**Kick-off: handling arm for narrow machine lines**

Our customers move parts from a machine to a conveyor directly behind it, through a gap where a normal robot cannot turn. We need a floor-mounted six-axis robot arm for this. We plan on 300 a year.

**Work**
- Payload 6 kg, its centre up to 100 mm ahead of the tool face.
- Reach at least 1,150 mm from shoulder axis to wrist centre.
- Transfer from front to back in 2 s, in a gap 650 mm wide, under a beam at 1,500 mm. These limits are for the arm without gripper or part.
- Feeders stand on both sides, so the arm must come in over them with its elbow high. The floor is clear for 900 mm in front of and behind the arm's axis.
- For other jobs the base turns at least 150 degrees each way.

**Fits**
- Floor plate: four M12, 174 x 178 mm apart.
- Tool face: ISO 9409-1-40-4-M6. Grippers need 24 V, 2 A and six signals.
- Supply 220 V, 2.6 kW, from a separate cabinet.
- IP 54: coolant splash and dust.
- At most 70 kg, for the customers' hoists.

**Service**
- It keeps its position through six months without power.
- A fitter can change the outer half of the arm without drawing new cables through the rest.

**Money and means**
- Works cost 8,000 euros without the cabinet.
- We are a machining and assembly shop. Tooling for the whole arm is capped at 50,000 euros, and two fitters build it.

# The design

**Getting from front to back**

The transfer decides the layout. An arm with its links in one plane has three ways to do it.

- It can turn its base. Its forearm stops perhaps 30 degrees short of the upper arm, so with the upper arm upright a 600 mm forearm holds the wrist 300 mm out. A wrist of 50 mm radius then sweeps 700 mm across, and the gap is 650.
- It can go over the top at full stretch. With the shoulder at 405 mm and the least reach, the wrist centre passes at 405 + 1,150 = 1,555 mm, above the beam.
- It can go over the top bent. An elbow that was high in front is then low behind, among the feeders.

I therefore put the forearm beside the upper arm, so that it swings through the fold. The upper arm is 700 mm and the forearm 610, which gives 1,305 mm to the wrist centre, as J3 stops 10 degrees short of straight. J3 turns 170 degrees each way from the fold, so the elbow is high on both sides.

The forearm's axis lies 125 mm outside the upper arm's. The tightest pair in the fold is the wrist's conduit elbow, 61.5 mm from the forearm axis, and the lower tube collar, of 58 mm radius. That leaves 5.5 mm. J6 lies a further 80 mm out, so the hand passes the shoulder too.

**What each joint has to hold**

The load is 59 N. At full stretch it puts 59 x 1.43 = 84 N m on J2, and the links bring this to an estimated 221. A load centre 100 mm further out makes it 227. J3 holds about 72, or 78 with that load. J5 holds 59 x 0.22 = 13 N m, plus about 1 for the hand, and J4 at most about 16.

| Joint | Motor x ratio | Reducer, rated / peak | Speed |
|---|---|---|---|
| J1 | 2.4 N m x 81 | 98 / 245 N m | 180 deg/s |
| J2 | 3.2 x 137 | 245 / 612 | 130 |
| J3 | 1.27 x 100 | 87 / 204 | 180 |
| J4 | 0.64 x 81 | 34 / 74 | 375 |
| J5 | 0.25 x 100 | 16 / 37 | 360 |
| J6 | 0.32 x 80 | 5.4 / 15 | 450 |

In every row the motor gives more than the reducer's rating, so the reducers set the limits. J1 and J2 get cycloidal reducers. J3 to J6 get strain wave units, each with a crossed roller bearing that carries the next link. J6's rating lets the load's centre sit 5.4 / 59 = 92 mm off its axis.

J1 carries no weight in torque, but swings about 26 kg m² at full stretch. At its rated torque it ramps at 98 / 26 = 3.8 rad/s².

**A base with cables through its middle**

Cables outside J1 would need a loop that sweeps round the column, in a gap that is already full. So J1's reducer is hollow, with a 33 mm bore. Its motor hangs 70 mm behind the axis and drives through a 3 to 1 gear pair. A steel tube with an acetal liner takes eleven cables up the middle. Each lies in a loose fold in the base with at least 0.95 m free, so 170 degrees of J1 twists it by 179 degrees a metre. The cable is rated for 180. Uneven twist would exceed that, so the folds must be proved by test or lengthened.

A block on the column stops J1 one degree past its range. In a runaway its tongue bends, and the block is replaced.

**Short castings and plain tubes**

At 300 a year and 50,000 euros for tooling, die casting is out: one tool could take most of that. Sand patterns suit the seven housings. The base is iron, since it does not move. The other six are A356, which keeps weight off the joints. The as-cast flat sides of the upper arm's castings and the hand housing have at least 1.5 degrees of draft, and every fit is machined afterwards.

A one-piece cast upper arm would need a long core and a large pattern. I use a 96 x 5 mm aluminium tube between two short castings, and an 80 x 4 tube in the forearm. At J2's 227 N m the upper tube's machined end, 95 outside and 87 inside, sees 227 / 25 cm³ = 9 MPa before its screw holes. They cut the wall by 23% and treble the edge stress, to about 35 MPa, against some 95 in fatigue for 6061-T6. Strength does not govern. The ends are bonded in jigs with epoxy and locked by radial screws into a nut ring inside.

The J2 and J3 motor plates, the forearm collar and the tubes' rings are turned from 6061. Brackets and flat covers are laser cut. None of these needs its own mould.

**A wrist that fits beside the arm**

A housed 40 mm servo is 105 mm long. On J5's reducer seat, 15 mm outside the forearm's axis, it would reach 90 mm toward the upper arm, where the fold leaves 67. J5 is built from a frameless motor, a thin brake and a kit encoder on one shaft. Along the J5 axis, housing and cap together are then 82 mm wide. J6 has room for a housed servo, which lies in line with the tool.

**Harness and the joint in the forearm**

Conduits cross the shoulder, elbow, forearm roll and wrist on the outside, with slack loops. The cables of J5, J6 and the gripper end in five screened plugs under a hood on the forearm tube. Each has its own key code, so none enters another's socket. To change the forearm, a fitter lifts the hood, pulls the plugs, frees the inlet block and takes out eight M3 screws at the root collar. An M12 socket on the tube serves the gripper.

Two lithium cells in the base keep the encoders' turn counts. One alone lasts 2.4 Ah / 0.3 mA = 8,000 h, or eleven months, and either can be changed while the other holds.

**Building and servicing it**

The turret, with J1's reducer and cable tube, goes onto the deck on the column. Gears and motor follow from below. Next come J2's drive, the bonded upper arm, J3, the elbow housing, J4, the bonded forearm with its wrist, and the hand. The harness is made on the bench and drawn down from the elbow, so the covers over it and the connector panel close last. Dowels clock the links, and notches across each joint mark zero.

**Check against the brief**

- **Payload:** met at rest for torque on J1, J4, J5 and J6. J2's 227 of 245 N m and J3's 78 of 87 rest on estimated masses: the links must be weighed before release, and lightened if either sum fails. Tilt on the J1, J2, J5 and J6 bearings, and moving loads, are to be tested.
- **Reach:** met, 1,305 mm.
- **Transfer in 2 s:** to be tested. With J2 going from 45 degrees forward to 45 back, J3 turns 190 degrees, which take 190/180 + 180/458 = 1.45 s at its ramp of 8 rad/s², unless the controller slows the move.
- **Gap:** met at rest, about 590 mm from the J2 motor's end to the forearm conduit. The conduits' movement is to be tested.
- **Height:** met for the metal parts, 1,105 + 159 = 1,264 mm at the bracket behind the forearm. The elbow conduit is to be tested.
- **Elbow high on both sides:** met by J3's 170 degrees each way.
- **Clear floor:** met with the upper arm upright, where the tool face swings at 730 mm. The faster path, with J2 moving at the same time, is to be tested.
- **Base turn:** met, 170 degrees each way.
- **Floor plate, tool face, gripper supply:** met, with four M12 at 174 x 178 mm, four M6 on 40 mm, and eight poles for 24 V, 2 A and six signals.
- **Supply:** 220 V met. The motors' rated outputs add up to 2.6 kW without losses, so all at once would exceed the supply. The cabinet must cap their sum, and input over a real cycle is to be tested.
- **IP 54:** to be tested. The upper tube, its end castings and the elbow housing are open, and hold only jacketed cables and sealed units.
- **Mass:** estimated at 60 kg, to be weighed.
- **Position memory:** met by calculation.
- **Forearm change:** met.
- **Volume, 8,000 euros, tooling, two fitters:** not costed; quotes and assembly times are needed before release. Sand castings, stock tube, turned plates and bench-built groups serve them.

**Trade-offs and open points**

- The elbow's bearings limit combined moves. With J1, J2 and J3 ramping together, J4's bearing sees an estimated 179 of its 187 N m, so the controller must slow fast combined moves. The 179 must be worked out again from weighed parts.
- If the supply fails, the brakes put about 255 N m on the J3 and J4 bearings for an instant. That is above their running ratings, but 54% and 33% of the static ones.
- J2 has no buffer. At 4 rad/s² it takes 37 degrees to stop from full speed, and the arm meets the turret 11 past its range. Safety-rated limits in the cabinet must slow it in time, and are still to be specified.
- In the last 5 degrees at each end of J3 the elbow conduit leans on the upper tube. It will chafe there, so the loop must be rerouted or the tube sleeved.
- J1's motor comes out from below, so the arm must be lifted off its plate.

design.py (build123d, millimetres) builds the pieces and their assembly, and ends with product, the parts list, where each made piece names the folder of its shop programs. Its other words: bodies: what moves as one, the first standing still; joins: how the copies of a body hold; joints: a tree, each at 0 in the pose drawn; couples: gears, screws, belts and cables; cables: drawn only; order: each copy with the way it comes from, and how far; show: about six seconds of the product at work; stands: false if it is held, hung or bolted down; mounted: what a wall, door or bench holds; slack: loose by nature, but captive; yearly: how many are made in a year; spec: the ratings, loads, sizes and flows of such a product; drives: what moves each axis; tools: tool points with their payload; unit: two parts of one bought reducer or screw. Part 1 of 5:

FILE: design.py
"""Six-axis 6 kg arm with an offset, swing-through forearm and an offset wrist."""
import functools
import math
from typing import NamedTuple

from build123d import *


# ---------------------------------------------------------------- axes
SHOULDER_Z = 405  # J2 above the floor, on the J1 axis
UPPER_ARM = 700  # J2 to J3
ARM_X = 90  # upper tube, right of J1
FORE_X = 215  # forearm, right of J1
FOREARM = 610  # J3 to J5
HAND_X = 80  # J6, right of the forearm
TOOL_Y = 120  # J5 to the tool face
ELBOW_Z = SHOULDER_Z + UPPER_ARM

# ---------------------------------------------------------------- shop standards
DRAFT, BLEND = 1.5, 5  # castings: degrees of draft, radius of inside corners
SLIP, WIDE_SLIP = 0.03, 0.12  # play of a bored and of a milled pilot, taken off the spigot
MILLED = 0.1  # a bought spigot's bore is opened by this where it is too wide for the boring head
BOND, TIGHT = 0.02, 0.01  # play for retaining compound; interference in a bearing and on a dowel
LEAD = 0.5  # lead-in chamfer
SHEET, BEND_R = 3, 3  # brackets: thickness, inner radius
CORD, CORD_DEPTH, CORD_WIDTH, STRETCH = 2, 1.5, 2.65, 0.4  # O-rings and their grooves
PITCH = {2.5: 0.45, 3: 0.5, 4: 0.7, 5: 0.8, 6: 1, 8: 1.25}
CLEAR = {2.5: 2.9, 3: 3.4, 4: 4.5, 5: 5.5, 6: 6.6, 8: 9, 12: 13.5}
CAP_HEAD = {2.5: 4.5, 3: 5.5, 4: 7, 5: 8.5, 6: 10, 8: 13, 12: 18}
BUTTON_HEAD = {3: 5.7, 4: 7.6, 5: 9.5, 6: 10.5}
KEY_AF = {2: 1.5, 2.5: 2, 3: 2.5, 4: 3, 5: 4, 6: 5, 8: 6, 12: 10}
KEY_RISE = {2: 0.8, 3: 1.2, 4: 1.5, 5: 2, 6: 2.5}  # DIN 6885 keys, over the shaft
COUNTERBORE = {3: 6, 4: 8, 5: 10, 6: 11, 8: 14, 12: 22}
SINK = 2.24  # ISO 10642 head, in diameters
NOTCH, NOTCH_LONG = 4, 14  # zero notches
PLUG_M, PLUG_LONG, GREASE_WAY = 8, 8, 6  # grease plugs, DIN 908 M8 x 1, and the holes that lead the grease
UP = (Align.CENTER, Align.CENTER, Align.MIN)
DOWN = (Align.CENTER, Align.CENTER, Align.MAX)


# ---------------------------------------------------------------- drawing aids
def face(way, at=0, centre=(0, 0, 0)):
    """The plane at that coordinate which looks along way ("+X" to "-Z"). Its y is up, unless it lies level."""
    axis, sign = "XYZ".index(way[1]), 1 if way[0] == "+" else -1
    origin = [at if k == axis else c for k, c in enumerate(centre)]
    return Plane(origin, x_dir=[(0, sign, 0), (-sign, 0, 0), (sign, 0, 0)][axis], z_dir=[sign * (k == axis) for k in range(3)])


def polar(r, degrees):
    return r * math.cos(math.radians(degrees)), r * math.sin(math.radians(degrees))


def circle(pcd, count, start=0):
    return [polar(pcd / 2, start + 360 * k / count) for k in range(count)]


def corners(x, y):
    return [(x, y), (-x, y), (-x, -y), (x, -y)]


def on(plane, points):
    return [plane.location * Pos(x, y) for x, y in points]


def around(plane, d, count, start=0):
    """Places on a cylinder about the plane's normal, looking outward."""
    return [plane.location * Rot(0, 0, start + 360 * k / count) * Pos(d / 2, 0, 0) * Rot(0, 90, 0) for k in range(count)]


def outline(points, plane=Plane.XY):
    """A sketch through (x, y) or (x, y, corner radius)."""
    with BuildSketch(plane) as sketch:
        with BuildLine():
            Polyline([p[:2] for p in points], close=True)
        make_face()
        for x, y, r in [p for p in points if len(p) > 2 and p[2]]:
            fillet(sketch.vertices().sort_by_distance((x, y, 0))[0], r)
    return sketch.sketch


def broken(rows):
    """(diameter, z) rows as (radius, z) points; a third number chamfers that corner."""
    points, out = [Vector(r[0] / 2, r[1]) for r in rows], []
    for k, row in enumerate(rows):
        sides = [points[k - 1], points[(k + 1) % len(rows)]] if len(row) > 2 else []
        out += [points[k] + (p - points[k]).normalized() * row[2] for p in sides] or [points[k]]
    return [(round(p.X, 4), round(p.Y, 4)) for p in out]


def turn(rows, plane=Plane.XY, mode=Mode.ADD):
    """Revolves the (diameter, z) rows about the plane's normal."""
    revolve(outline(broken(rows), Plane(plane.origin, x_dir=plane.x_dir, z_dir=-plane.y_dir)), Axis(plane.origin, plane.z_dir), mode=mode)


def disc(plane, d, z0, z1, mode=Mode.ADD):
    with Locations(plane.offset(min(z0, z1))):
        Cylinder(d / 2, abs(z1 - z0), align=UP, mode=mode)


def block(x0, x1, y0, y1, z0, z1, mode=Mode.ADD):
    with Locations(((x0 + x1) / 2, (y0 + y1) / 2, (z0 + z1) / 2)):
        Box(abs(x1 - x0), abs(y1 - y0), abs(z1 - z0), mode=mode)


def drafted(half):
    return half * math.tan(math.radians(DRAFT))


def limb_section(z, x0, x1, half, r0, r1, draft=DRAFT):
    """Level section of a casting that parts at y = 0: x0 to x1, half to each side, corner radii left and right."""
    lean = half * math.tan(math.radians(draft))
    return outline([(x0, 0), (x0 + lean, -half, r0), (x1 - lean, -half, r1), (x1, 0), (x1 - lean, half, r1), (x0 + lean, half, r0)], Plane.XY.offset(z))


def limb(rows):
    """A barrel about X on the first row, and a loft from there through the others."""
    way = math.copysign(1, rows[1][0])
    with BuildPart() as body:
        half = split(limb_section(*rows[0]), Plane.XZ, keep=Keep.TOP if way > 0 else Keep.BOTTOM, mode=Mode.PRIVATE)
        revolve(half, Axis.X, 180)
        extrude(limb_section(*rows[0]), abs(rows[1][0]), dir=(0, 0, way))
        loft([limb_section(*row) for row in rows[1:]])
    return body.part


def boss(plane, d, height, taper=6):
    """A drafted round pad whose top lies in the plane."""
    turn([(0, 0), (d, 0), (d + 2 * height * math.tan(math.radians(taper)), -height), (0, -height)], plane)


def lug(plane, width, high, height, taper=6):
    """A drafted oblong pad whose top lies in the plane."""
    grow = height * math.tan(math.radians(taper))
    loft([outline([(x, y, 2 + g) for x, y in corners(width / 2 + g, high / 2 + g)], plane.offset(z)) for z, g in ((0, 0), (-height, grow))])


class Holes(NamedTuple):
    """A pattern of holes. Each place lies on the face and looks out of it."""
    name: str
    places: list
    d: float
    depth: float
    pitch: float = 0  # tapped
    through: bool = False
    bore: tuple = ()  # counterbore: diameter, depth
    cone: float = 0  # countersink's diameter
    reamed: bool = False
    bored_on: float = 0  # a port whose tap drill runs on to this depth

    @property
    def drilled(self):
        return self.bored_on or (self.depth if self.through or not self.pitch else self.depth + 2 * self.pitch)

    def seats(self, lift=0):
        """Where the heads bear: lift above the face, or on the counterbore's floor."""
        return [p * Pos(0, 0, lift - (self.bore[1] if self.bore else 0)) for p in self.places]

    def threads(self):
        return [{"male": False, "d": self.d, "pitch": self.pitch, "from": list(p.position), "to": list((p * Pos(0, 0, -self.depth)).position)} for p in self.places]


def tapped(name, places, m, depth, through=False, pitch=0):
    return Holes(name, places, m, depth, pitch or PITCH[m], through)


def clear(name, places, m, depth, sunk=0, cone=False):
    return Holes(name, places, CLEAR[m], depth, through=True, bore=(COUNTERBORE[m], sunk) if sunk else (), cone=SINK * m if cone else 0)


def drill(*patterns):
    for h in patterns:
        rows = [(h.d, 0.5)]
        if h.bore:
            rows = [(h.bore[0], 0.5), (h.bore[0], -h.bore[1]), (h.d, -h.bore[1])]
        if h.cone:
            rows = [(h.cone + 1, 0.5), (h.d, (h.d - h.cone) / 2)]
        rows += [(h.d, -h.depth)] + ([(h.d - h.pitch, -h.depth), (h.d - h.pitch, -h.drilled)] if h.drilled > h.depth else [])
        with BuildPart() as tool:
            turn([(0, 0.5), *rows, (0, -h.drilled)])
        with Locations(*h.places):
            add(tool.part, mode=Mode.SUBTRACT)


class Dowel(NamedTuple):
    """Pins that clock one piece on another: pressed into the face that they stand on, and sliding in the other piece"""
    d: float
    length: float
    proud: float
    points: list

    def tight(self, plane):
        return Holes("dowel", on(plane, self.points), self.d - (TIGHT if self.d < 8 else 2 * TIGHT), self.length - self.proud, reamed=True)

    def loose(self, plane, through=0):
        """The plane is the pins' own, in the other piece's coordinates."""
        return Holes("dowel", [p * Rot(180, 0, 0) for p in on(plane, self.points)], self.d + SLIP, through or self.proud + 0.5, through=bool(through), reamed=True)


class Notch(NamedTuple):
    """A zero notch in a rim, open from the radius root outward. Each joint has one on either side: at zero, a 4 mm gauge blade drops into both"""
    plane: Plane
    toward: tuple
    root: float
    deep: float

    @property
    def ends(self):
        return [self.plane.origin + Vector(self.toward).normalized() * (self.root + r) for r in (NOTCH / 2, NOTCH_LONG - NOTCH / 2)]


def notch(*notches):
    for n in notches:
        with BuildSketch(Plane((n.ends[0] + n.ends[1]) / 2, x_dir=n.toward, z_dir=n.plane.z_dir)) as slot:
            SlotOverall(NOTCH_LONG, NOTCH)
        extrude(slot.sketch, -n.deep, mode=Mode.SUBTRACT)


class Seat(NamedTuple):
    """Stepped round bores, milled from one face: (diameter, depth) from the mouth in; a third number is a lead-in."""
    name: str
    plane: Plane
    steps: list
    above: float = 0  # the first step also clears what stands this far above the face


def sink(*seats):
    for seat in seats:
        rows, top = [(0, seat.above)], seat.above
        for d, depth, *lead in seat.steps:
            rows += [(d + 2 * lead[0], top), (d, top - lead[0])] if lead else [(d, top)]
            rows.append((d, top := -depth))
        turn([*rows, (0, top)], seat.plane, Mode.SUBTRACT)


def face_groove(plane, bore):
    """Groove in a flat face; an O-ring of that bore is stretched over its inner wall, and so stays in it."""
    turn([(bore + STRETCH + CORD_WIDTH + s * CORD_WIDTH, z) for s, z in ((-1, 0), (1, 0), (1, -CORD_DEPTH), (-1, -CORD_DEPTH))], plane, Mode.SUBTRACT)


def ring_groove(d, z):
    """Rows of an O-ring's groove in a spigot, centred on z, rising."""
    root = round(d) - 2 * CORD_DEPTH
    return [(d, z - CORD_WIDTH / 2), (root, z - CORD_WIDTH / 2), (root, z + CORD_WIDTH / 2), (d, z + CORD_WIDTH / 2)]


# ================================================================ bought units
class Servo(NamedTuple):
    """AC servo with brake and absolute encoder. The flange lies on z = 0, the shaft points up, the plugs lie at -y."""
    frame: float
    length: float
    cap: float  # encoder and brake cap
    pilot: float
    pcd: float
    screw: int
    flange: float
    shaft: float
    reach: float
    key: int
    end_screw: int
    plugs: tuple  # power and encoder, from the back

    @property
    def bolts(self):
        return circle(self.pcd, 4, 45)

    @property
    def seal(self):
        return self.pilot + 4

    @property
    def cap_holes(self):
        """The long motor's cap is held by four screws, whose heads show in its corners."""
        return clear("cap screws", on(face("-Z", -self.length), circle(0.9 * self.frame, 4, 45) * (self.length > 160)), 3, self.cap, sunk=self.cap / 2)._replace(bore=(8, self.cap / 2))

    @property
    def plug(self):
        return (16, 18, 11) if self.frame > 40 else (12, 14, 8)


J1_MOTOR = Servo(80, 150, 28, 70, 90, 6, 8, 19, 35, 6, 6, (45, 16))
J2_MOTOR = Servo(80, 185, 28, 70, 90, 6, 8, 19, 35, 6, 6, (86, 56))
J3_MOTOR = Servo(60, 126, 64, 50, 70, 4, 6, 14, 30, 5, 5, (52, 16))
J4_MOTOR = Servo(60, 139, 52, 50, 70, 4, 6, 11, 25, 4, 4, (41, 16))
J6_MOTOR = Servo(40, 105, 45, 30, 46, 4, 5, 8, 25, 3, 3, (34, 12))
MOTOR_PILOT, MOTOR_SHOULDER = 3, 4  # heights over the flange


def servo_section(m, inset=0):
    with BuildSketch() as section:
        Rectangle(m.frame - 2 * inset, m.frame - 2 * inset)
        chamfer(section.vertices(), 0.15 * m.frame)
        with Locations(*m.bolts):
            Circle(CAP_HEAD[m.screw] / 2 + 1.2, mode=Mode.SUBTRACT)  # room for the flange screws
    return section.sketch


def plug_noses(m, mode, play):
    for back in m.plugs:
        block(-4 - play, 4 + play, -m.frame / 2, -m.frame / 2 + 4, back - m.length - 4 - play, back - m.length + 4 + play, mode)
        block(0, 5 + play, -m.frame / 2, -m.frame / 2 + 4, back - m.length - 1 - play, back - m.length + 1 + play, mode)  # key


def make_servo_case(m):
    with BuildPart() as case:
        with BuildSketch():
            Rectangle(m.frame, m.frame)
            chamfer(vertices(), 0.06 * m.frame)
        extrude(amount=-m.flange)
        extrude(servo_section(m), m.length - m.cap, dir=(0, 0, -1))
        for share in (0.42, 0.78) if m.frame == 80 else ():  # seams of stator and brake
            seam = -share * (m.length - m.cap)
            block(-m.frame, m.frame, -m.frame, m.frame, seam, seam + 3, Mode.SUBTRACT)
            extrude(Pos(0, 0, seam) * servo_section(m, 1.5), 3)
        turn([(0, 0), (m.pilot - SLIP, 0), (m.pilot - SLIP, MOTOR_PILOT, LEAD), (0, MOTOR_PILOT)])
        turn([(0, MOTOR_PILOT), (m.shaft + 5.1, MOTOR_PILOT), (m.shaft + 5.1, -12), (0.55 * m.frame + 1, -12), (0.55 * m.frame + 1, m.cap - m.length + 5), (0, m.cap - m.length + 5)], mode=Mode.SUBTRACT)
        drill(clear("flange", on(Plane.XY, m.bolts), m.screw, m.flange), *[Holes("cap screw", [p * Pos(0, 0, -m.cap)], 3, 7) for p in m.cap_holes.places])
        plug_noses(m, Mode.SUBTRACT, 0.1)
    return case.part


def make_servo_cap(m):
    with BuildPart() as cap:
        extrude(Pos(0, 0, -m.length) * servo_section(m, 2 if m.length > 160 else 0), m.cap)
        chamfer(cap.faces().sort_by(Axis.Z)[0].edges().filter_by(GeomType.LINE).group_by(SortBy.LENGTH)[-1], 1)
        for y, z in corners(0.28 * m.frame, m.cap / 2 - 7) if m.frame == 60 else ():  # sunk heads of the cap's side screws
            head = face("-X", -m.frame / 2, (0, y, z + m.cap / 2 - m.length))
            turn([(1.5, 0), (4, 0), (4, -2), (5, -2), (5, 0.5), (0, 0.5), (0, -1.2), (1.5, -1.2)], head, Mode.SUBTRACT)
        if m.cap_holes.places:
            drill(m.cap_holes)
        plug_noses(m, Mode.SUBTRACT, 0.1)
    return cap.part


def make_servo_plugs(m):
    wide, long, high = m.plug
    with BuildPart() as plugs:
        for back in m.plugs:
            block(-wide / 2, wide / 2, -m.frame / 2 - high, -m.frame / 2, back - m.length - long / 2, back - m.length + long / 2)
        chamfer(plugs.edges().filter_by(Axis.Z).group_by(Axis.Y)[0], 2)
        plug_noses(m, Mode.ADD, 0)
    return plugs.part


def shaft_end(m):
    return tapped("shaft end", [Pos(0, 0, m.reach)], m.end_screw, 3 * m.end_screw)


def make_servo_shaft(m):
    """Rotor and shaft, with its key toward +x."""
    with BuildPart() as shaft:
        back, rotor = m.cap - m.length + 6, 0.55 * m.frame
        turn([(0, back), (rotor, back), (rotor, -12.1), (m.shaft + 5, -12.1), (m.shaft + 5, MOTOR_SHOULDER), (m.shaft - 0.01, MOTOR_SHOULDER), (m.shaft - 0.01, m.reach, LEAD), (0, m.reach)])
        with BuildSketch(Plane.YZ):
            with Locations((0, (m.reach + 6) / 2)):
                SlotOverall(m.reach - 10, m.key - 0.02, rotation=90)
        extrude(amount=m.shaft / 2 + KEY_RISE[m.key])
        drill(shaft_end(m))
    return shaft.part


def keyed_bore(d, key, z0, z1):
    disc(Plane.XY, d, z0, z1, Mode.SUBTRACT)
    block(0, d / 2 + KEY_RISE[key] + 0.3, -key / 2, key / 2, z0, z1, Mode.SUBTRACT)


# J1: hollow cycloidal reducer, carrier held and case turning; z = 0 is the flange's upper face
R1_RATIO, R1_OD, R1_FLANGE, R1_BODY, R1_CARRIER, R1_INPUT, R1_BORE = 27, 147, 11, 110, 96, 62, 33
R1_FOOT, R1_INPUT_END, R1_SPIGOT = -45, -60, 38
R1_BOLTS, R1_CARRIER_BOLTS, R1_INPUT_BOLTS = circle(134, 8, 22.5), circle(78, 8), circle(53, 6)
R1_CARRIER_FACE, R1_SEAL = face("-Z", R1_FOOT), 88
R1_CARRIER_HOLES = tapped("carrier", on(R1_CARRIER_FACE, R1_CARRIER_BOLTS), 8, 16)
R1_INPUT_HOLES = tapped("input", on(face("-Z", R1_INPUT_END), R1_INPUT_BOLTS), 4, 12)
R1_WAYS, J1_DOWEL = circle(76, 4, 22.5), Dowel(6, 14, 7, [(0, -67)])  # grease rises through windows in the carrier and the case


def make_j1_reducer_case():
    with BuildPart() as case:
        turn([(R1_CARRIER + 0.1, -40), (R1_BODY, -40, 1), (R1_BODY, -R1_FLANGE), (R1_OD, -R1_FLANGE, LEAD), (R1_OD, 0, LEAD), (R1_BODY - SLIP, 0), (R1_BODY - SLIP, 3, LEAD), (R1_INPUT + 0.6, 3), (R1_INPUT + 0.6, 1), (R1_CARRIER + 0.1, 1)])
        drill(clear("flange", on(Plane.XY, R1_BOLTS), 6, R1_FLANGE), J1_DOWEL.loose(face("-Z")), Holes("windows", on(face("+Z", 3), R1_WAYS), GREASE_WAY, 2, through=True))
    return case.part


def make_j1_reducer_carrier():
    with BuildPart() as carrier:
        turn([(R1_INPUT + 0.1, R1_FOOT), (R1_CARRIER - SLIP, R1_FOOT, LEAD), (R1_CARRIER - SLIP, -0.1), (R1_INPUT + 0.1, -0.1)])
        face_groove(R1_CARRIER_FACE, R1_SEAL)
        drill(R1_CARRIER_HOLES, Holes("windows", on(R1_CARRIER_FACE, R1_WAYS), GREASE_WAY, -R1_FOOT, through=True))
    return carrier.part


def make_j1_reducer_input():
    with BuildPart() as shaft:
        turn([(R1_SPIGOT, R1_INPUT_END, LEAD), (R1_INPUT, R1_INPUT_END, LEAD), (R1_INPUT, 2), (R1_BORE, 2), (R1_BORE, R1_INPUT_END + 4), (R1_SPIGOT, R1_INPUT_END + 4)])
        drill(R1_INPUT_HOLES)
    return shaft.part


# J2: solid cycloidal reducer, size 25; z = 0 is the flange's seat, the output looks up
R2_RATIO, R2_OD, R2_FLANGE, R2_PILOT, R2_OUTPUT, R2_FACE, R2_BACK = 137, 133, 12, 113, 94, 16, -46
R2_BOLTS, R2_OUTPUT_BOLTS = circle(123, 16), circle(68, 9, 90)
R2_FLANGE_HOLES = Holes("flange", on(face("+Z", R2_FLANGE), R2_BOLTS), CLEAR[5], R2_FLANGE, through=True, bore=(9, 5.5))
R2_OUTPUT_HOLES = tapped("output", on(face("+Z", R2_FACE), R2_OUTPUT_BOLTS), 8, 16)
R2_SEAL_Z, R2_GEAR_LONG = -3, 61  # the O-ring's groove; the input gear's tip over the motor flange
R2_TAIL, R2_FLOOR, J2_DOWEL = 106, -4, Dowel(8, 20, 9, [(0, -37)])  # the case's rear pilot; the floor of the gear room
R2_OUTLET = tapped("grease outlet", on(face("+Z", R2_FACE), [(0, 0)]), PLUG_M, R2_FACE - R2_FLOOR, through=True, pitch=1)


def make_j2_reducer_case():
    with BuildPart() as case:
        pilot = R2_PILOT - SLIP
        turn([(R2_OUTPUT + 0.1, R2_BACK), (R2_TAIL - SLIP, R2_BACK, 1), (R2_TAIL - SLIP, -8), (pilot, -8, LEAD), *ring_groove(pilot, R2_SEAL_Z), (pilot, 0), (R2_OD, 0), (R2_OD, R2_FLANGE), (R2_OUTPUT + 0.1, R2_FLANGE)])
        drill(R2_FLANGE_HOLES)
    return case.part


def make_j2_reducer_output():
    with BuildPart() as output:
        turn([(32, R2_BACK), (R2_OUTPUT - SLIP, R2_BACK), (R2_OUTPUT - SLIP, R2_FACE, LEAD), (0, R2_FACE), (0, R2_FLOOR), (23, R2_FLOOR), (23, -32), (32, -32)])
        drill(R2_OUTPUT_HOLES, R2_OUTLET, J2_DOWEL.tight(face("+Z", R2_FACE)), Holes("windows", on(face("-Z", R2_BACK), circle(30, 3)), 12, R2_FLOOR - R2_BACK))
    return output.part


def make_j2_input_gear():
    """z = 0 is the motor's flange. The teeth on the tip, which drive the crank gears, are the reducer's."""
    with BuildPart() as gear:
        turn([(0, 6), (30, 6, 1), (30, 41, 1), (22, 41), (22, R2_GEAR_LONG, 1), (CLEAR[6], R2_GEAR_LONG), (CLEAR[6], 30), (0, 30)])
        keyed_bore(J2_MOTOR.shaft, J2_MOTOR.key, 0, J2_MOTOR.reach)
    return gear.part


class Wave(NamedTuple):
    """Strain wave unit with its crossed roller bearing. z = 0 is the seat, the output looks up."""
    ratio: int
    od: float
    length: float  # to the output face
    pcd: float
    count: int
    screw: int
    grip: float  # what the case screws clamp
    nose: float
    output: float
    output_pcd: float
    output_screw: int
    output_depth: float
    dowel: Dowel
    output_count: int = 8
    cup: float = 0  # the flexspline's bore, where the output ring is much wider

    @property
    def bolts(self):
        return circle(self.pcd, self.count, 180 / self.count if self.od > 80 else 0)

    @property
    def output_bolts(self):
        return circle(self.output_pcd, self.output_count, 180 / self.output_count)

    @property
    def output_holes(self):
        return tapped("output", on(face("+Z", self.length), self.output_bolts), self.output_screw, self.output_depth)

    @property
    def bore(self):
        return self.cup or self.output - 2


J3_WAVE = Wave(100, 107, 38.5, 96, 8, 5, 10, 86, 58, 42, 8, 14, Dowel(4, 12, 5, [(25, 0)]))  # cup unit 25, flange behind the seat
# The forearm hangs on J4's bearing, and with the elbow on J3's. With 6 kg they see 65 and 20 N m of tilt at rest; the limits that go with the drives keep them within their ratings.
J4_WAVE = Wave(81, 90, 29, 84, 12, 3, 17, 74, 70, 62, 3, 7, Dowel(3, 10, 4, [(24, 0)]), 16, 52)  # hat unit 20; its ring is the output, so 80 becomes 81
J5_WAVE = Wave(100, 62, 27, 56, 12, 3, 18, 49, 45, 35, 4, 9.5, Dowel(3, 10, 4, [(17.5, 0)]))  # flat unit 17
J6_WAVE = Wave(80, 55, 25, 49, 6, 3, 18, 43, 41, 34, 3, 7, Dowel(3, 10, 4, [(17, 0)]))  # flat unit 14
J3_WAVE_PILOT, J3_WAVE_NOSE = 67, 35
# Four sunk screws of its own keep the J3 reducer in the head while the motor and its plate are off
J3_KEEPER_BOLTS = circle(J3_WAVE.pcd, 4, 45)
J3_KEEPER_HOLES = Holes("keepers", on(face("-Z", -J3_WAVE.grip), J3_KEEPER_BOLTS), CLEAR[5], J3_WAVE.grip, through=True, bore=(9, 5.5))
HUB_FLOOR = 3  # of a wave generator, under its end screw


def make_wave_case(w):
    with BuildPart() as case:
        if w is J3_WAVE:
            turn([(w.output + 0.1, -w.grip - 3), (J3_WAVE_PILOT - SLIP, -w.grip - 3, LEAD), (J3_WAVE_PILOT - SLIP, -w.grip), (w.od, -w.grip, LEAD), (w.od, 0, LEAD), (w.nose - SLIP, 0), (w.nose - SLIP, J3_WAVE_NOSE, LEAD), (w.output + 0.1, J3_WAVE_NOSE)])
            drill(J3_KEEPER_HOLES)
        else:
            turn([(w.output + 0.1, 0), (w.od - SLIP, 0, LEAD), (w.od - SLIP, w.grip), (w.nose, w.grip), (w.nose, w.length - 2.5), (w.output + 0.1, w.length - 2.5)])
        drill(clear("case", on(face("+Z", 0 if w is J3_WAVE else w.grip), w.bolts), w.screw, w.grip))
    return case.part


def wave_mouth(w):
    return -w.grip if w is J3_WAVE else 1


def make_wave_output(w):
    """Flexspline and the bearing's inner ring."""
    with BuildPart() as output:
        floor = w.length - w.output_depth - 3.5
        turn([(w.bore, wave_mouth(w)), (w.output - SLIP, wave_mouth(w)), (w.output - SLIP, w.length, LEAD), (0, w.length), (0, w.length - 2), (0.48 * w.output, w.length - 2), (0.48 * w.output, floor), (w.bore, floor)])
        drill(w.output_holes, w.dowel.tight(face("+Z", w.length)))
    return output.part


def make_wave_generator(w, shaft, key, end_screw, start, tip):
    """Cam and thin bearing on a keyed hub, which runs from start and seats on the shaft's tip."""
    with BuildPart() as cam:
        hub, low = shaft + 7, wave_mouth(w)
        turn([(0, start), (hub, start), (hub, low), (w.bore - 0.2, low, LEAD), (w.bore - 0.2, low + 7, 1), (hub, low + 7), (hub, tip + HUB_FLOOR, LEAD), (CLEAR[end_screw], tip + HUB_FLOOR), (CLEAR[end_screw], tip - 1), (0, tip - 1)])
        keyed_bore(shaft, key, start, tip)
    return cam.part


# J5: frameless motor 50 x 8; z = 0 is the stack's face on the shoulder, the stack lies above it
STATOR_OD, STATOR_ID, STACK, WINDING, STATOR_RIM, AIR_GAP, ROTOR_BORE, ROTOR_OVER = 50, 35, 8, 4, 1.6, 0.6, 26, 2


def make_j5_stator():
    with BuildPart() as stack:
        turn([(STATOR_ID, 0), (STATOR_OD - 0.05, 0), (STATOR_OD - 0.05, STACK), (STATOR_ID, STACK)])
        with PolarLocations(STATOR_ID / 2, 18):
            Box(2.4, 1.2, STACK, align=UP, mode=Mode.SUBTRACT)  # slot mouths
    return stack.part


def make_j5_windings():
    with BuildPart() as windings:
        for z, way in ((0, -1), (STACK, 1)):
            turn([(STATOR_ID + 2.6, z), (STATOR_OD - 2 * STATOR_RIM, z), (STATOR_OD - 2 * STATOR_RIM, z + way * WINDING, 1.2), (STATOR_ID + 2.6, z + way * WINDING, 1.2)])
    return windings.part


def make_j5_rotor():
    with BuildPart() as rotor:
        od = STATOR_ID - 2 * AIR_GAP
        turn([(ROTOR_BORE, -ROTOR_OVER), (od, -ROTOR_OVER), (od, STACK + ROTOR_OVER), (ROTOR_BORE, STACK + ROTOR_OVER)])
        with Locations((0, 0, -ROTOR_OVER)), PolarLocations(od / 2, 20):
            Box(4, 0.5, STACK + 2 * ROTOR_OVER, align=UP, mode=Mode.SUBTRACT)  # between the magnets
    return rotor.part


# J5: thin spring-applied brake and kit encoder, each with its mounting face on z = 0
BRAKE_OD, BRAKE_LONG, BRAKE_BORE, BRAKE_BOLTS = 44, 12, 8, circle(38, 3, 60)
ENCODER_OD, ENCODER_LONG, ENCODER_BORE, ENCODER_BOLTS, ENCODER_EAR = 24, 6, 6, circle(30, 2, 90), 2
BRAKE_BACK_HOLES = tapped("encoder", on(face("+Z", BRAKE_LONG), ENCODER_BOLTS), 2.5, 5)
BRAKE_PILOT, ENCODER_PILOT, SPIGOT = 17, 22, 1.2  # the brake is centred in the bearing plate, and the encoder in the brake: 0.04 off the shaft at most
SMALL_KEY, SMALL_KEY_LONG = 2, 8


def make_j5_brake_body():
    with BuildPart() as body:
        turn([(14, -SPIGOT), (BRAKE_PILOT - SLIP, -SPIGOT, 0.3), (BRAKE_PILOT - SLIP, 0), (BRAKE_OD, 0), (BRAKE_OD, BRAKE_LONG, LEAD), (ENCODER_PILOT, BRAKE_LONG), (ENCODER_PILOT, BRAKE_LONG - 1.5),
              (14, BRAKE_LONG - 1.5), (14, 4.1), (32, 4.1), (32, 1.9), (14, 1.9)])
        drill(clear("body", on(face("+Z", BRAKE_LONG), BRAKE_BOLTS), 3, BRAKE_LONG), BRAKE_BACK_HOLES)
    return body.part


def make_j5_brake_disc():
    with BuildPart() as rotor:
        turn([(0, 1), (13.6, 1), (13.6, 2), (31, 2), (31, 4), (13.6, 4), (13.6, 10), (0, 10)])
        keyed_bore(BRAKE_BORE, SMALL_KEY, 0, BRAKE_LONG)
    return rotor.part


def make_j5_encoder_body():
    with BuildPart() as body:
        with BuildSketch():
            SlotOverall(36, 7, rotation=90)
        extrude(amount=ENCODER_EAR)
        turn([(0, -SPIGOT), (ENCODER_PILOT - SLIP, -SPIGOT, 0.3), (ENCODER_PILOT - SLIP, 0), (ENCODER_OD, 0), (ENCODER_OD, ENCODER_LONG), (0, ENCODER_LONG)])
        disc(Plane.XY, 19, -SPIGOT, ENCODER_LONG - 1.5, Mode.SUBTRACT)
        drill(clear("ears", on(face("+Z", ENCODER_EAR), ENCODER_BOLTS), 2.5, ENCODER_EAR))
    return body.part


def make_j5_encoder_disc():
    with BuildPart() as rotor:
        turn([(ENCODER_BORE, 0.5), (18, 0.5), (18, 4), (ENCODER_BORE, 4)])
    return rotor.part


def make_small_key():
    """DIN 6885 A 2 x 2 x 8, along z, its back on x = 0."""
    with BuildPart() as key:
        with BuildSketch(Plane.YZ):
            SlotOverall(SMALL_KEY_LONG, SMALL_KEY, rotation=90)
        extrude(amount=SMALL_KEY)
    return key.part


GEAR_BEARING, ROTOR_BEARING, TUBE_SEAL = (40, 52, 7), (12, 21, 5), (30, 47, 7)  # bore, outside, width


@functools.cache
def make_bearing_ring(size, outer):
    bore, od, wide = size
    split_d = bore + 0.32 * (od - bore)
    with BuildPart() as ring:
        turn([(split_d + 0.1, 0), (od, 0, 0.3), (od, wide, 0.3), (split_d + 0.1, wide)] if outer else [(bore, 0, 0.3), (split_d, 0), (split_d, wide), (bore, wide, 0.3)])
    return ring.part


def make_shaft_seal():
    bore, od, wide = TUBE_SEAL
    with BuildPart() as seal:
        turn([(bore + 2, 0), (od, 0, LEAD), (od, wide, LEAD), (od - 3, wide), (od - 3, 1.8), (bore + 5, 1.8), (bore + 5, 6), (bore + 1.5, 6), (bore, 4.8), (bore + 2, 1.8)])
    return seal.part


V_SEAT, V_LIP, V_HIGH = 174, 187, 8  # V-ring VL-170, as fitted: its back on z = 0, its lip up


def make_v_ring():
    with BuildPart() as ring:
        turn([(V_SEAT, 0), (V_SEAT + 9, 0), (V_SEAT + 8, 4), (V_SEAT + 3, 4.5), (V_LIP, V_HIGH - 1), (V_LIP, V_HIGH), (V_LIP - 2, V_HIGH), (V_SEAT, 5.5)])
    return ring.part


@functools.cache
def make_o_ring(bore, cord=CORD):
    with BuildPart() as ring:
        Torus((bore + cord) / 2, cord / 2)
    return ring.part


def hex_socket(af, z0, z1):
    with BuildSketch(Plane.XY.offset(z0)) as socket:
        RegularPolygon(af / 2, 6, major_radius=False)
    extrude(socket.sketch, z1 - z0, mode=Mode.SUBTRACT)


@functools.cache
def make_screw(standard, m, length):
    """ISO 4762 cap, ISO 7380 button or ISO 10642 countersunk screw."""
    shank = [(0, -length), (m, -length, 0.1 * m)]
    with BuildPart() as screw:
        if standard == "ISO4762":
            turn([*shank, (m, 0), (CAP_HEAD[m], 0), (CAP_HEAD[m], m, 0.1 * m), (0, m)])
            hex_socket(KEY_AF[m], 0.45 * m, m)
        elif standard == "ISO7380":
            turn([*shank, (m, 0), (BUTTON_HEAD[m], 0), (BUTTON_HEAD[m], 0.08 * m), (0.8 * BUTTON_HEAD[m], 0.35 * m), (0.8 * m, 0.55 * m), (0, 0.55 * m)])
            hex_socket(KEY_AF[m - 1 if m > 3 else 2.5], 0.15 * m, m)
        else:
            turn([*shank, (m, -(SINK - 1) * m / 2), (SINK * m, 0), (0, 0)])
            hex_socket(KEY_AF[m - 1 if m > 3 else 2.5], -0.44 * m, 0)
    return screw.part


@functools.cache
def make_washer(bore, od, thick):
    with BuildPart() as washer:
        turn([(bore, 0), (od, 0), (od, thick), (bore, thick)])
    return washer.part


@functools.cache
def make_dowel(d, length):
    with BuildPart() as pin:
        turn([(0, 0), (d, 0, 0.1 * d), (d, length, 0.1 * d), (0, length)])
    return pin.part


def hexagon(af, z0, z1):
    with BuildSketch(Plane.XY.offset(z0)) as flats:
        RegularPolygon(af / 2, 6, major_radius=False)
    extrude(flats.sketch, z1 - z0)


@functools.cache
def make_nut(m, af, thick):
    with BuildPart() as nut:
        hexagon(af, 0, thick)
        disc(Plane.XY, m, 0, thick, Mode.SUBTRACT)
    return nut.part


def make_grease_plug():
    with BuildPart() as plug:
        turn([(0, -PLUG_LONG), (PLUG_M, -PLUG_LONG, LEAD), (PLUG_M, 0), (12, 0), (12, 3, LEAD), (0, 3)])
        hex_socket(4, -0.5, 3)
    return plug.part


STUB_D, STUB_LONG, STUB_SLEEVE = 12, 22, (11.2, 16, 7)  # extension for a grease nipple, and the rubber sleeve round it, which it squeezes by a sixth
STUB_PORT = tapped("port", [Pos(0, 0, STUB_LONG)], PLUG_M, 10, pitch=1)


def make_grease_stub():
    with BuildPart() as stub:
        turn([(0, -PLUG_LONG), (PLUG_M, -PLUG_LONG, LEAD), (PLUG_M, 0), (STUB_D, 0, LEAD), (STUB_D, STUB_LONG), (0, STUB_LONG)])
        hexagon(13, STUB_LONG - 5, STUB_LONG)
        disc(Plane.XY, 4.5, -PLUG_LONG, STUB_LONG, Mode.SUBTRACT)
        drill(STUB_PORT)
    return stub.part


def make_drain_plug():
    """Headless, with a porous core that lets water out and keeps dust out."""
    with BuildPart() as plug:
        turn([(0, -PLUG_LONG), (PLUG_M, -PLUG_LONG, LEAD), (PLUG_M, 0), (0, 0)])
        hex_socket(4, -3, 0)
    return plug.part


PAD_SIDE, PAD_THICK = 12, 3


def make_stop_pad():
    with BuildPart() as pad:
        Box(PAD_SIDE, PAD_SIDE, PAD_THICK, align=UP)
        fillet(pad.edges().filter_by(Axis.Z), 2)
    return pad.part


class Conduit(NamedTuple):
    """A corrugated conduit and its fittings, whose thread points down from z = 0."""
    d: float
    thread: float
    stub: float
    bore: float
    af: float
    sleeve: float
    long: float


BIG, MID, THIN = Conduit(28, 25, 10, 20, 32, 35, 30), Conduit(21, 20, 10, 15, 26, 27, 24), Conduit(13, 12, 4, 8.5, 15, 15, 15)
SWIVEL = THIN._replace(thread=16, stub=5, bore=10, af=18)  # the thin conduit's elbow on the wrist cap
GLAND_PITCH, LOCK_NUT = 1.5, 5
MID_BEND, THIN_BEND = (4, 20, 21), (2.5, 8.5, 13)  # swept elbows: height of the hexagon, radius of the centre line, the pipe's outside


@functools.cache
def make_fitting(c):
    with BuildPart() as fitting:
        turn([(0, -c.stub), (c.thread, -c.stub, LEAD), (c.thread, 0), (c.af - 2, 0), (c.af - 2, 0.3 * c.long), (c.sleeve, 0.3 * c.long, LEAD), (c.sleeve, c.long, LEAD), (0, c.long)])
        hexagon(c.af, 0, 0.2 * c.long)
        turn([(0, -c.stub), (c.bore, -c.stub), (c.bore, 0.35 * c.long), (c.d + 0.4, 0.35 * c.long), (c.d + 0.4, c.long), (0, c.long)], mode=Mode.SUBTRACT)
    return fitting.part


def bend_mouth(bend):
    return face("+X", bend[1], (0, 0, bend[0] + bend[1]))


def elbow_stub(c, bend, bore):
    turn([(0, -c.stub), (c.thread, -c.stub, LEAD), (c.thread, 0), (0, 0)])
    hexagon(c.af, 0, bend[0])
    disc(Plane.XY, bore, -c.stub, bend[0], Mode.SUBTRACT)


def swept_elbow(c, bend):
    """Its mouth looks along +x."""
    high, r, pipe = bend
    with BuildSketch(Plane.XY.offset(high)) as section:
        Circle(pipe / 2)
        Circle(c.bore / 2, mode=Mode.SUBTRACT)
    revolve(section.sketch, Axis((r, 0, high), (0, 1, 0)), 90)
    turn([(c.bore, 0), (c.sleeve, 0, LEAD), (c.sleeve, 0.8 * c.long, 0.3), (c.d + 0.4, 0.8 * c.long), (c.d + 0.4, 0.2 * c.long), (c.bore, 0.2 * c.long)], bend_mouth(bend))


def make_forearm_fitting():
    with BuildPart() as fitting:
        elbow_stub(MID, MID_BEND, MID.bore)
        swept_elbow(MID, MID_BEND)
    return fitting.part


SWIVEL_D = 12  # the wrist's elbow turns on this shank in its stub, which keeps 1 mm of brass under its thread's root; their seal and circlip are not drawn
BUSH_BORE, BUSH_LONG, BUSH_RIM = 8.8, 5, (13, 1)  # a flanged bush lines the shank's mouth


def make_wrist_outlet_stub():
    with BuildPart() as stub:
        elbow_stub(SWIVEL, THIN_BEND, SWIVEL_D + 0.05)
    return stub.part


def make_wrist_outlet():
    with BuildPart() as elbow:
        turn([(SWIVEL.bore, -SWIVEL.stub - 0.2), (SWIVEL_D, -SWIVEL.stub - 0.2), (SWIVEL_D, THIN_BEND[0]), (SWIVEL.bore, THIN_BEND[0])])
        swept_elbow(SWIVEL, THIN_BEND)
    return elbow.part


def make_outlet_bush():
    """Its rim lies under z = 0."""
    (rim, thick), od = BUSH_RIM, SWIVEL.bore + 0.05
    with BuildPart() as bush:
        turn([(BUSH_BORE, -thick), (rim, -thick), (rim, 0), (od, 0), (od, BUSH_LONG), (BUSH_BORE, BUSH_LONG, 0.3)])
        fillet(bush.edges().group_by(Axis.Z)[0].sort_by(SortBy.RADIUS)[0], 1.2)
    return bush.part


# Push-pull pairs with metal shells, which part the harness in the forearm and carry its screens on; z = 0 is the face that the socket's rim lies on.
# Each circuit has its own code, the angle between its two keys, so no plug enters another's socket
PAIR_HOLE, PAIR_D, PAIR_RIM, PAIR_BACK, PAIR_NOSE, PAIR_SLEEVE, PAIR_BOOT, PAIR_PITCH = 10, 11, 4, 12, 7, 10, 4, 16
PAIR_THREAD, PAIR_STUB, PAIR_AF = 0.75, 5, 12  # the socket's fine thread, its length, and the flats of its rim
KEY_CODES = {"J6 encoder": 45, "J6 power": 75, "Tool": 105, "J5 encoder": 135, "J5 power": 165}


def pair_nose(code, mode):
    disc(Plane.XY, PAIR_NOSE, PAIR_RIM - 6, PAIR_RIM, mode)
    for angle in (0, code):
        with Locations(Pos(*polar(PAIR_NOSE / 2, angle), PAIR_RIM) * Rot(0, 0, angle)):
            Box(1.6, 1.5, 6, align=DOWN, mode=mode)


def make_forearm_socket(code):
    with BuildPart() as socket:
        turn([(0, -PAIR_BACK), (PAIR_HOLE - 1, -PAIR_BACK, LEAD), (PAIR_HOLE - 1, -PAIR_STUB - LEAD), (PAIR_HOLE, -PAIR_STUB), (PAIR_HOLE, 0), (0, 0)])
        hexagon(PAIR_AF, 0, PAIR_RIM)
        pair_nose(code, Mode.SUBTRACT)
    return socket.part


def make_forearm_plug(code):
    with BuildPart() as plug:
        neck = PAIR_RIM + PAIR_SLEEVE
        turn([(0, PAIR_RIM), (PAIR_D, PAIR_RIM, LEAD), (PAIR_D, neck), (7, neck + PAIR_BOOT), (0, neck + PAIR_BOOT)])
        pair_nose(code, Mode.ADD)
    return plug.part


TIE_HIGH, TIE_WIDE, TIE_BORE = 15, 8, 7.5  # holder that clamps J6's two leads: centre over its foot; they run along x
TIE_HOLE = tapped("foot", on(face("-Z"), [(0, 0)]), 3, 7)


def make_lead_holder():
    ring = face("+X", 0, (0, 0, TIE_HIGH))
    with BuildPart() as holder:
        block(-TIE_WIDE / 2, TIE_WIDE / 2, -4, 4, 0, TIE_HIGH)
        disc(ring, TIE_BORE + 4, -TIE_WIDE / 2, TIE_WIDE / 2)
        turn([(0, -TIE_WIDE / 2), (TIE_BORE + 1, -TIE_WIDE / 2), (TIE_BORE, LEAD - TIE_WIDE / 2), (TIE_BORE, TIE_WIDE / 2 - LEAD), (TIE_BORE + 1, TIE_WIDE / 2), (0, TIE_WIDE / 2)], ring, Mode.SUBTRACT)
        drill(TIE_HOLE)
    return holder.part


HOLDER_HIGH, HOLDER_WIDE = 21, 20  # conduit holder: centre over its foot; the conduit runs along x
HOLDER_HOLE = tapped("foot", on(face("-Z"), [(0, 0)]), 5, 7, through=True)


def make_conduit_holder():
    ring = face("+X", 0, (0, 0, HOLDER_HIGH))
    with BuildPart() as holder:
        block(-HOLDER_WIDE / 2, HOLDER_WIDE / 2, -11, 11, 0, 12)
        disc(ring, BIG.sleeve, -HOLDER_WIDE / 2, HOLDER_WIDE / 2)
        disc(ring, BIG.d + 0.4, -HOLDER_WIDE / 2, HOLDER_WIDE / 2, Mode.SUBTRACT)
        disc(Plane.XY, 5, 0, 9, Mode.SUBTRACT)
    return holder.part


# Heavy-duty socket, size 10B, with one lever and a hinged lid; the panel's face is z = 0
SOCKET_W, SOCKET_H, SOCKET_DEEP, SOCKET_CUT, SOCKET_BOLTS, SOCKET_FLANGE = 43, 93, 28, (35, 62), corners(16, 41.5), 4
LID_HINGE, LEVER_PIN, INSERT_BACK, INSERT_SEAT, INSERT_EARS, INSERT_BOLTS = (31, 0, 27), (0, 0, 17), 14, 20, 2, corners(13.5, 28.5)
INSERT_HOLES = tapped("insert", on(face("+Z", INSERT_SEAT), INSERT_BOLTS), 3, 8)
SOCKET_OUTLINE, SOCKET_THROAT = [(*p, 4) for p in corners(SOCKET_W / 2, SOCKET_H / 2)], [(*p, 3) for p in corners(17, 25)]
FLAT_GASKET, GASKET_SET = 1, 0.8  # the sockets' flange gaskets, as sold and drawn, and as their screws squeeze them


def make_socket_gasket():
    with BuildPart() as gasket:
        extrude(outline(SOCKET_OUTLINE), FLAT_GASKET)
        extrude(outline(SOCKET_THROAT), FLAT_GASKET, mode=Mode.SUBTRACT)
        drill(clear("flange", on(face("+Z", FLAT_GASKET), SOCKET_BOLTS), 4, FLAT_GASKET))
    return gasket.part


def make_socket_housing():
    with BuildPart() as housing:
        extrude(outline(SOCKET_OUTLINE, Plane.XY.offset(GASKET_SET)), SOCKET_FLANGE - GASKET_SET)
        extrude(outline([(*p, 6) for p in corners(SOCKET_W / 2, 36.5)], Plane.XY.offset(GASKET_SET)), SOCKET_DEEP - GASKET_SET)
        disc(face("+Y", 0, LEVER_PIN), 6, -39, 39)
        for y in (-20, 20):
            block(20, LID_HINGE[0], y - 3, y + 3, LID_HINGE[2] - 4, LID_HINGE[2])
            disc(face("+Y", y, LID_HINGE), 8, -3, 3)
        disc(face("+Y", 0, LID_HINGE), 3, -29, 29)
        extrude(outline([(*p, 3) for p in corners(17.5, 32.5)], Plane.XY.offset(INSERT_SEAT)), SOCKET_DEEP, mode=Mode.SUBTRACT)
        extrude(outline(SOCKET_THROAT), SOCKET_DEEP, mode=Mode.SUBTRACT)
        drill(clear("flange", on(face("+Z", SOCKET_FLANGE), SOCKET_BOLTS), 4, SOCKET_FLANGE), INSERT_HOLES)
    return housing.part


def make_socket_insert():
    with BuildPart() as insert:
        extrude(outline([(*p, 3) for p in corners(16.9, 24.9)], Plane.XY.offset(-INSERT_BACK)), INSERT_BACK + INSERT_SEAT)
        extrude(outline([(*p, 3) for p in corners(17, 32)], Plane.XY.offset(INSERT_SEAT)), INSERT_EARS)
        extrude(outline([(*p, 4) for p in corners(14.5, 24)], Plane.XY.offset(INSERT_SEAT + INSERT_EARS)), 10)
        block(14.9, 16.9, -7, 7, -INSERT_BACK - 22, -INSERT_BACK)  # the harness is tied to this tongue
        with Locations((0, 0, 32)), GridLocations(4.4, 6, 6, 7):
            Box(2, 2, 6, align=DOWN, mode=Mode.SUBTRACT)  # 42 contacts
        drill(clear("ears", on(face("+Z", INSERT_SEAT + INSERT_EARS), INSERT_BOLTS), 3, INSERT_EARS))
    return insert.part


def make_socket_lever():
    with BuildPart() as lever:
        for y in (-36.7, 37.9):
            extrude(outline([(5, 11, 4), (5, 23, 4), (-14, 27), (-29, 48, 2), (-35, 44, 2), (-20, 16, 6)], face("-Y", y)), 1.2, dir=(0, -1, 0))
        disc(face("+Y", 0, (-30.5, 0, 43.5)), 4.5, -37.5, 37.5)
        disc(face("+Y", 0, LEVER_PIN), 6.1, -41, 41, Mode.SUBTRACT)
    return lever.part


def make_socket_lid():
    """Drawn shut, with its hinge on the y axis."""
    with BuildPart() as lid:
        extrude(outline([(x - LID_HINGE[0], y, 6) for x, y in corners(22.5, 38)], Plane.XY.offset(1)), 13)
        fillet(lid.edges().group_by(Axis.Z)[-1], 3)
        extrude(outline([(x - LID_HINGE[0], y, 3) for x, y in corners(18, 33)], Plane.XY.offset(1)), 10.5, mode=Mode.SUBTRACT)
        for y in (-26, 26):
            block(-10, 0, y - 2.8, y + 2.8, 1, 4)
            disc(face("+Y", y), 8, -2.8, 2.8)
        disc(face("+Y"), 3.1, -30, 30, Mode.SUBTRACT)
    return lid.part


ROUND_SOCKET, ROUND_CUT, ROUND_BOLTS, ROUND_FLANGE, ROUND_BACK = 26, 17, corners(9.5, 9.5), 2.5, 12
ROUND_OUTLINE = [(*p, 2) for p in corners(ROUND_SOCKET / 2, ROUND_SOCKET / 2)]


def make_round_socket_gasket():
    with BuildPart() as gasket:
        extrude(outline(ROUND_OUTLINE), FLAT_GASKET)
        disc(Plane.XY, ROUND_CUT, 0, FLAT_GASKET, Mode.SUBTRACT)
        drill(clear("flange", on(face("+Z", FLAT_GASKET), ROUND_BOLTS), 3, FLAT_GASKET))
    return gasket.part


def make_round_socket():
    with BuildPart() as socket:
        extrude(outline(ROUND_OUTLINE, Plane.XY.offset(GASKET_SET)), ROUND_FLANGE - GASKET_SET)
        turn([(0, -ROUND_BACK), (ROUND_CUT - 1, -ROUND_BACK), (ROUND_CUT - 1, GASKET_SET), (17, GASKET_SET), (17, 11), (0, 11)])
        drill(clear("flange", on(face("+Z", ROUND_FLANGE), ROUND_BOLTS), 3, ROUND_FLANGE))
    return socket.part


def make_round_socket_cap():
    with BuildPart() as cap:
        turn([(17, 5), (19.5, 5), (19.5, 14, 1.5), (0, 14), (0, 11), (17, 11)])
    return cap.part


TOOL_SOCKET_M, TOOL_STUB, TOOL_GASKET, TOOL_NUT = 16, 10, (16, 21, FLAT_GASKET), (16, 20, 3)


def make_tool_socket():
    """M12 socket for the gripper's signals; z = 0 is under its hexagon."""
    with BuildPart() as socket:
        turn([(0, -TOOL_STUB), (TOOL_SOCKET_M, -TOOL_STUB, LEAD), (TOOL_SOCKET_M, 0), (15, 0), (15, 14, 1), (10.5, 14), (10.5, 8), (0, 8)])
        hexagon(19, 0, 5)
    return socket.part

CELL_D, CELL_LONG, CLIP_BAND, CLIP_TAB = 14.3, 50.3, 1, 14
STANDOFF_D, STANDOFF_LONG = 4.2, 12
STANDOFF_HOLE = tapped("end", [Pos(0, 0, STANDOFF_LONG)], 3, 5)


def make_standoff():
    """Blind, so that the panel stays shut; z = 0 is the panel's outer face."""
    with BuildPart() as standoff:
        disc(Plane.XY, STANDOFF_D, 0, STANDOFF_LONG)
        drill(STANDOFF_HOLE)
    return standoff.part


def make_cell():
    with BuildPart() as cell:
        turn([(0, 0), (CELL_D, 0, 0.4), (CELL_D, CELL_LONG - 1.2, 0.4), (5.1, CELL_LONG - 1.2), (5.1, CELL_LONG), (0, CELL_LONG)])
    return cell.part


def make_cell_clip():
    """P-clip: the screw on the z axis, the cell along x."""
    loop = face("+X", 0, (0, CLIP_TAB, CELL_D / 2 + CLIP_BAND))
    with BuildPart() as clip:
        block(-6, 6, -5, CLIP_TAB, 0, 2 * CLIP_BAND)
        disc(loop, CELL_D + 2 * CLIP_BAND, -6, 6)
        disc(loop, CELL_D, -6, 6, Mode.SUBTRACT)
        disc(Plane.XY, CLEAR[3], 0, 2 * CLIP_BAND, Mode.SUBTRACT)
    return clip.part


TERMINAL_THICK = 0.8


def make_ring_terminal(m, od, barrel):
    """Its barrel points along +y."""
    with BuildPart() as terminal:
        turn([(m + 0.4, 0), (od, 0), (od, TERMINAL_THICK), (m + 0.4, TERMINAL_THICK)])
        block(-0.4 * barrel, 0.4 * barrel, 0.4 * od, od, 0, TERMINAL_THICK)
        disc(face("+Y", 0.9 * od, (0, 0, barrel / 2 + 0.1)), barrel, 0, od)
    return terminal.part


# ================================================================ base and J1
# Base: iron column, foot and connector box in one casting, parted at x = 0; origin on the floor, on J1
FOOT_HALF, FOOT_FRONT, BASE_BACK, FOOT_THICK, FOOT_CORNER = 100, 98, -166, 17, 12
COLUMN_D, COLUMN_TOP, BASE_WALL = 172, 276, 6.5
BOX_HALF, BOX_TOP, BOX_EDGE = 73, 226, 8
COLUMN_BORE, COLUMN_LEDGE = 144, 250  # the deck's pilot, and where the wall thickens for it
MOTOR_WAY = (56, -140)  # the J1 motor passes up through the foot
STOP_PAD_Y, STOP_Z, STOP_SCREWS, STOP_FOOT_SCREWS = -92, 232, [(-12.5, 33), (12.5, 33)], [(-16, 7), (16, 7)]
STOP_SEAT, STOP_DOWEL = face("-Y", STOP_PAD_Y, (0, 0, STOP_Z)), Dowel(8, 14, 4.5, [(0, 7), (0, 33)])
GREASE_Z, GREASE_ANGLE = 196, 45  # J1's grease inlet, and its zero notches above it
PANEL_BOLTS = [(x, z) for x in (-65, 65) for z in (9, 213)]
PANEL_BOSS_D, PANEL_BOSS_LONG, ROOM_CORNER = 16, 18, 3  # the upper screws have short bosses in the box's corners
GASKET_WIDE, GASKET_THICK, GASKET_DEEP = 3, 3, 2  # foam tape in a rebate, which runs inside the panel's screws
GASKET_SIDE = [(69.5, 18, 3.5), (69.5, 207.5, 3.5), (59.5, 207.5, 5.5), (59.5, 222.5, 3.5)]
GASKET_OUTLINE = GASKET_SIDE + [(-x, z, r) for x, z, r in GASKET_SIDE[::-1]]
FLOOR_SIDE, FLOOR_DEEP, FLOOR_CORNER, FLOOR_PLAY = [(70, -158), (76, -62), (84, -30), (84, 35), (70, 69), (35, 85)], 3.5, 20, 0.5  # recess for the floor cover
FLOOR_BOLTS = [(side * x, y) for x, y in ((45, -149), (68, -56), (62, 62)) for side in (1, -1)]
BASE_FLOOR_HOLES = tapped("floor cover screws", [Pos(x, y, FLOOR_DEEP) * Rot(180, 0, 0) for x, y in FLOOR_BOLTS], 4, 8.5)
FLOOR_HOLES = clear("base screws", [Pos(x, y) * Rot(180, 0, 0) for x, y in FLOOR_BOLTS], 4, SHEET, cone=True)
DECK_BOLTS = circle(160, 8, 22.5)
ANCHORS = [(x, y) for x in (-87, 87) for y in (-100, 78)]  # four M12, on washers of 24
BASE_SEAT = Seat("deck pilot", face("+Z", COLUMN_TOP), [(COLUMN_BORE, COLUMN_TOP - COLUMN_LEDGE + 16, LEAD)])
BASE_DECK_HOLES = tapped("deck screws", on(face("+Z", COLUMN_TOP), DECK_BOLTS), 6, 16)
BASE_PANEL_HOLES = tapped("panel screws", on(face("-Y", BASE_BACK), PANEL_BOLTS), 5, 10.5)
BASE_STOP_HOLES = tapped("stop screws", on(STOP_SEAT, STOP_SCREWS + STOP_FOOT_SCREWS), 6, 10)
BASE_STUB_HOLE = Holes("grease inlet", around(Plane.XY.offset(GREASE_Z), COLUMN_D, 1, GREASE_ANGLE), STUB_SLEEVE[1], BASE_WALL + 1, through=True)
BASE_DRAIN = tapped("drain", on(face("+Y", FOOT_FRONT, (0, 0, 9)), [(0, 0)]), PLUG_M, 10, pitch=1)._replace(bored_on=20)
WELL_DRAIN_Z = 260.5  # level with the floor of the deck's well, above the grease inlet
BASE_WELL_DRAIN = tapped("well drain", around(Plane.XY.offset(WELL_DRAIN_Z), COLUMN_D, 1, GREASE_ANGLE), PLUG_M, 10, pitch=1)._replace(bored_on=(COLUMN_D - COLUMN_BORE) / 2 + 1)
DECK_DOWEL, FOOT_DOWELS = [(0, 80)], [(-89, 0), (89, 0)]
BASE_DECK_DOWEL = Holes("deck dowel", on(face("+Z", COLUMN_TOP), DECK_DOWEL), 6 - TIGHT, 10, reamed=True)
BASE_FOOT_DOWELS = Holes("site dowels", on(face("-Z"), FOOT_DOWELS), 8, 10, reamed=True)
ANCHOR_Z, ANCHOR_SEAT_D, ANCHOR_SEATS = 15.5, 80, [(math.copysign(114, x), y) for x, y in ANCHORS]  # the bolts' seats, cut from the side
BASE_ANCHOR_HOLES = clear("anchor bolts", [Pos(x, y) * Rot(180, 0, 0) for x, y in ANCHORS], 12, ANCHOR_Z + 1)


@functools.cache
def base_skin():
    crown, lean = FOOT_THICK + drafted(FOOT_HALF), drafted(FOOT_HALF)
    eaves = BOX_TOP - drafted(BOX_HALF) / 2
    with BuildPart() as foot:
        extrude(outline([(-FOOT_HALF, 0), (FOOT_HALF, 0), (FOOT_HALF, FOOT_THICK, 2), (0, crown), (-FOOT_HALF, FOOT_THICK, 2)], face("-Y", FOOT_FRONT)), FOOT_FRONT - BASE_BACK, dir=(0, -1, 0))
        extrude(outline([(-FOOT_HALF, BASE_BACK), (FOOT_HALF, BASE_BACK), (FOOT_HALF, FOOT_FRONT - lean, FOOT_CORNER), (0, FOOT_FRONT), (-FOOT_HALF, FOOT_FRONT - lean, FOOT_CORNER)]), crown + 1, mode=Mode.INTERSECT)
    with BuildPart() as skin:
        turn([(0, 0), (COLUMN_D, 0), (COLUMN_D, COLUMN_TOP), (0, COLUMN_TOP)], Plane.XY.rotated((0, 0, 90)))
        extrude(outline([(-BOX_HALF, 0), (BOX_HALF, 0), (BOX_HALF, eaves, BOX_EDGE), (0, eaves + drafted(BOX_HALF)), (-BOX_HALF, eaves, BOX_EDGE)], face("-Y")), -BASE_BACK, dir=(0, -1, 0))
        fillet([e for e in skin.edges(Select.NEW) if (e @ 0.5).Z > 1], BLEND)
        add(foot.part)
        fillet([e for e in skin.edges(Select.NEW) if 10 < (e @ 0.5).Z < 22 and (e @ 0.5).Y > BASE_BACK + 1 and abs((e @ 0.5).X) < 88 and (e @ 0.5).Y < 88], BLEND - 1)
        extrude(outline([(-26, STOP_PAD_Y - 2.5), (0, STOP_PAD_Y - 3.2), (26, STOP_PAD_Y - 2.5), (29, -75), (-29, -75)], Plane.XY.offset(BOX_TOP - 2)), COLUMN_TOP - BOX_TOP + 2)  # pad of the stop
    return skin.part


@functools.cache
def base_room(past=0):
    """The hollow; past runs it out of the three openings."""
    bore, half = COLUMN_D - 2 * BASE_WALL, BOX_HALF - BASE_WALL
    with BuildPart() as room:
        extrude(outline([(-half, 21), (half, 21), (half, BOX_TOP - BASE_WALL, ROOM_CORNER), (-half, BOX_TOP - BASE_WALL, ROOM_CORNER)], face("-Y", -20)), -20 - BASE_BACK + past, dir=(0, -1, 0))
        for x, z in PANEL_BOLTS[1::2]:
            disc(face("-Y", BASE_BACK, (x, 0, z)), PANEL_BOSS_D, -PANEL_BOSS_LONG, past, Mode.SUBTRACT)
        turn([(0, -past), (bore, -past), (bore, COLUMN_LEDGE - 16), (COLUMN_BORE - 6, COLUMN_LEDGE), (COLUMN_BORE - 6, COLUMN_TOP + past), (0, COLUMN_TOP + past)])
        extrude(outline([(-MOTOR_WAY[0], 0), (-MOTOR_WAY[0], MOTOR_WAY[1], 15), (MOTOR_WAY[0], MOTOR_WAY[1], 15), (MOTOR_WAY[0], 0)], Plane.XY.offset(-past)), 30 + past)
    return room.part


def floor_outline(play=0):
    with BuildSketch() as sketch:
        add(outline([(*p, FLOOR_CORNER) for p in FLOOR_SIDE + [(-x, y) for x, y in FLOOR_SIDE[::-1]]]))
        if play:
            offset(amount=-play)
    return sketch.sketch


def make_base():
    with BuildPart() as base:
        add(base_skin())
        add(base_room(1), mode=Mode.SUBTRACT)
        sink(BASE_SEAT)
        extrude(floor_outline(), FLOOR_DEEP, dir=(0, 0, 1), mode=Mode.SUBTRACT)
        extrude(outline(GASKET_OUTLINE, face("-Y", BASE_BACK)), GASKET_DEEP, dir=(0, 1, 0), mode=Mode.SUBTRACT)
        block(-30, 30, STOP_PAD_Y - 5, STOP_PAD_Y, STOP_Z, COLUMN_TOP, Mode.SUBTRACT)  # seat of the stop, with a ledge
        for x, y in ANCHOR_SEATS:
            disc(face("+Z", 0, (x, y, 0)), ANCHOR_SEAT_D, ANCHOR_Z, ANCHOR_Z + 6, Mode.SUBTRACT)
        drill(BASE_DECK_HOLES, BASE_PANEL_HOLES, BASE_STOP_HOLES, BASE_ANCHOR_HOLES, BASE_DECK_DOWEL, BASE_FOOT_DOWELS, BASE_FLOOR_HOLES, BASE_STUB_HOLE, BASE_DRAIN, BASE_WELL_DRAIN, STOP_DOWEL.tight(STOP_SEAT))
    return base.part


def make_floor_cover():
    with BuildPart() as cover:
        extrude(floor_outline(FLOOR_PLAY), SHEET)
        drill(FLOOR_HOLES)
    return cover.part


RATING_SIZE, RATING_THICK, RATING_AT = (96, 75), 1, (-114, 107)  # blank plate on the box's left side; its y and z
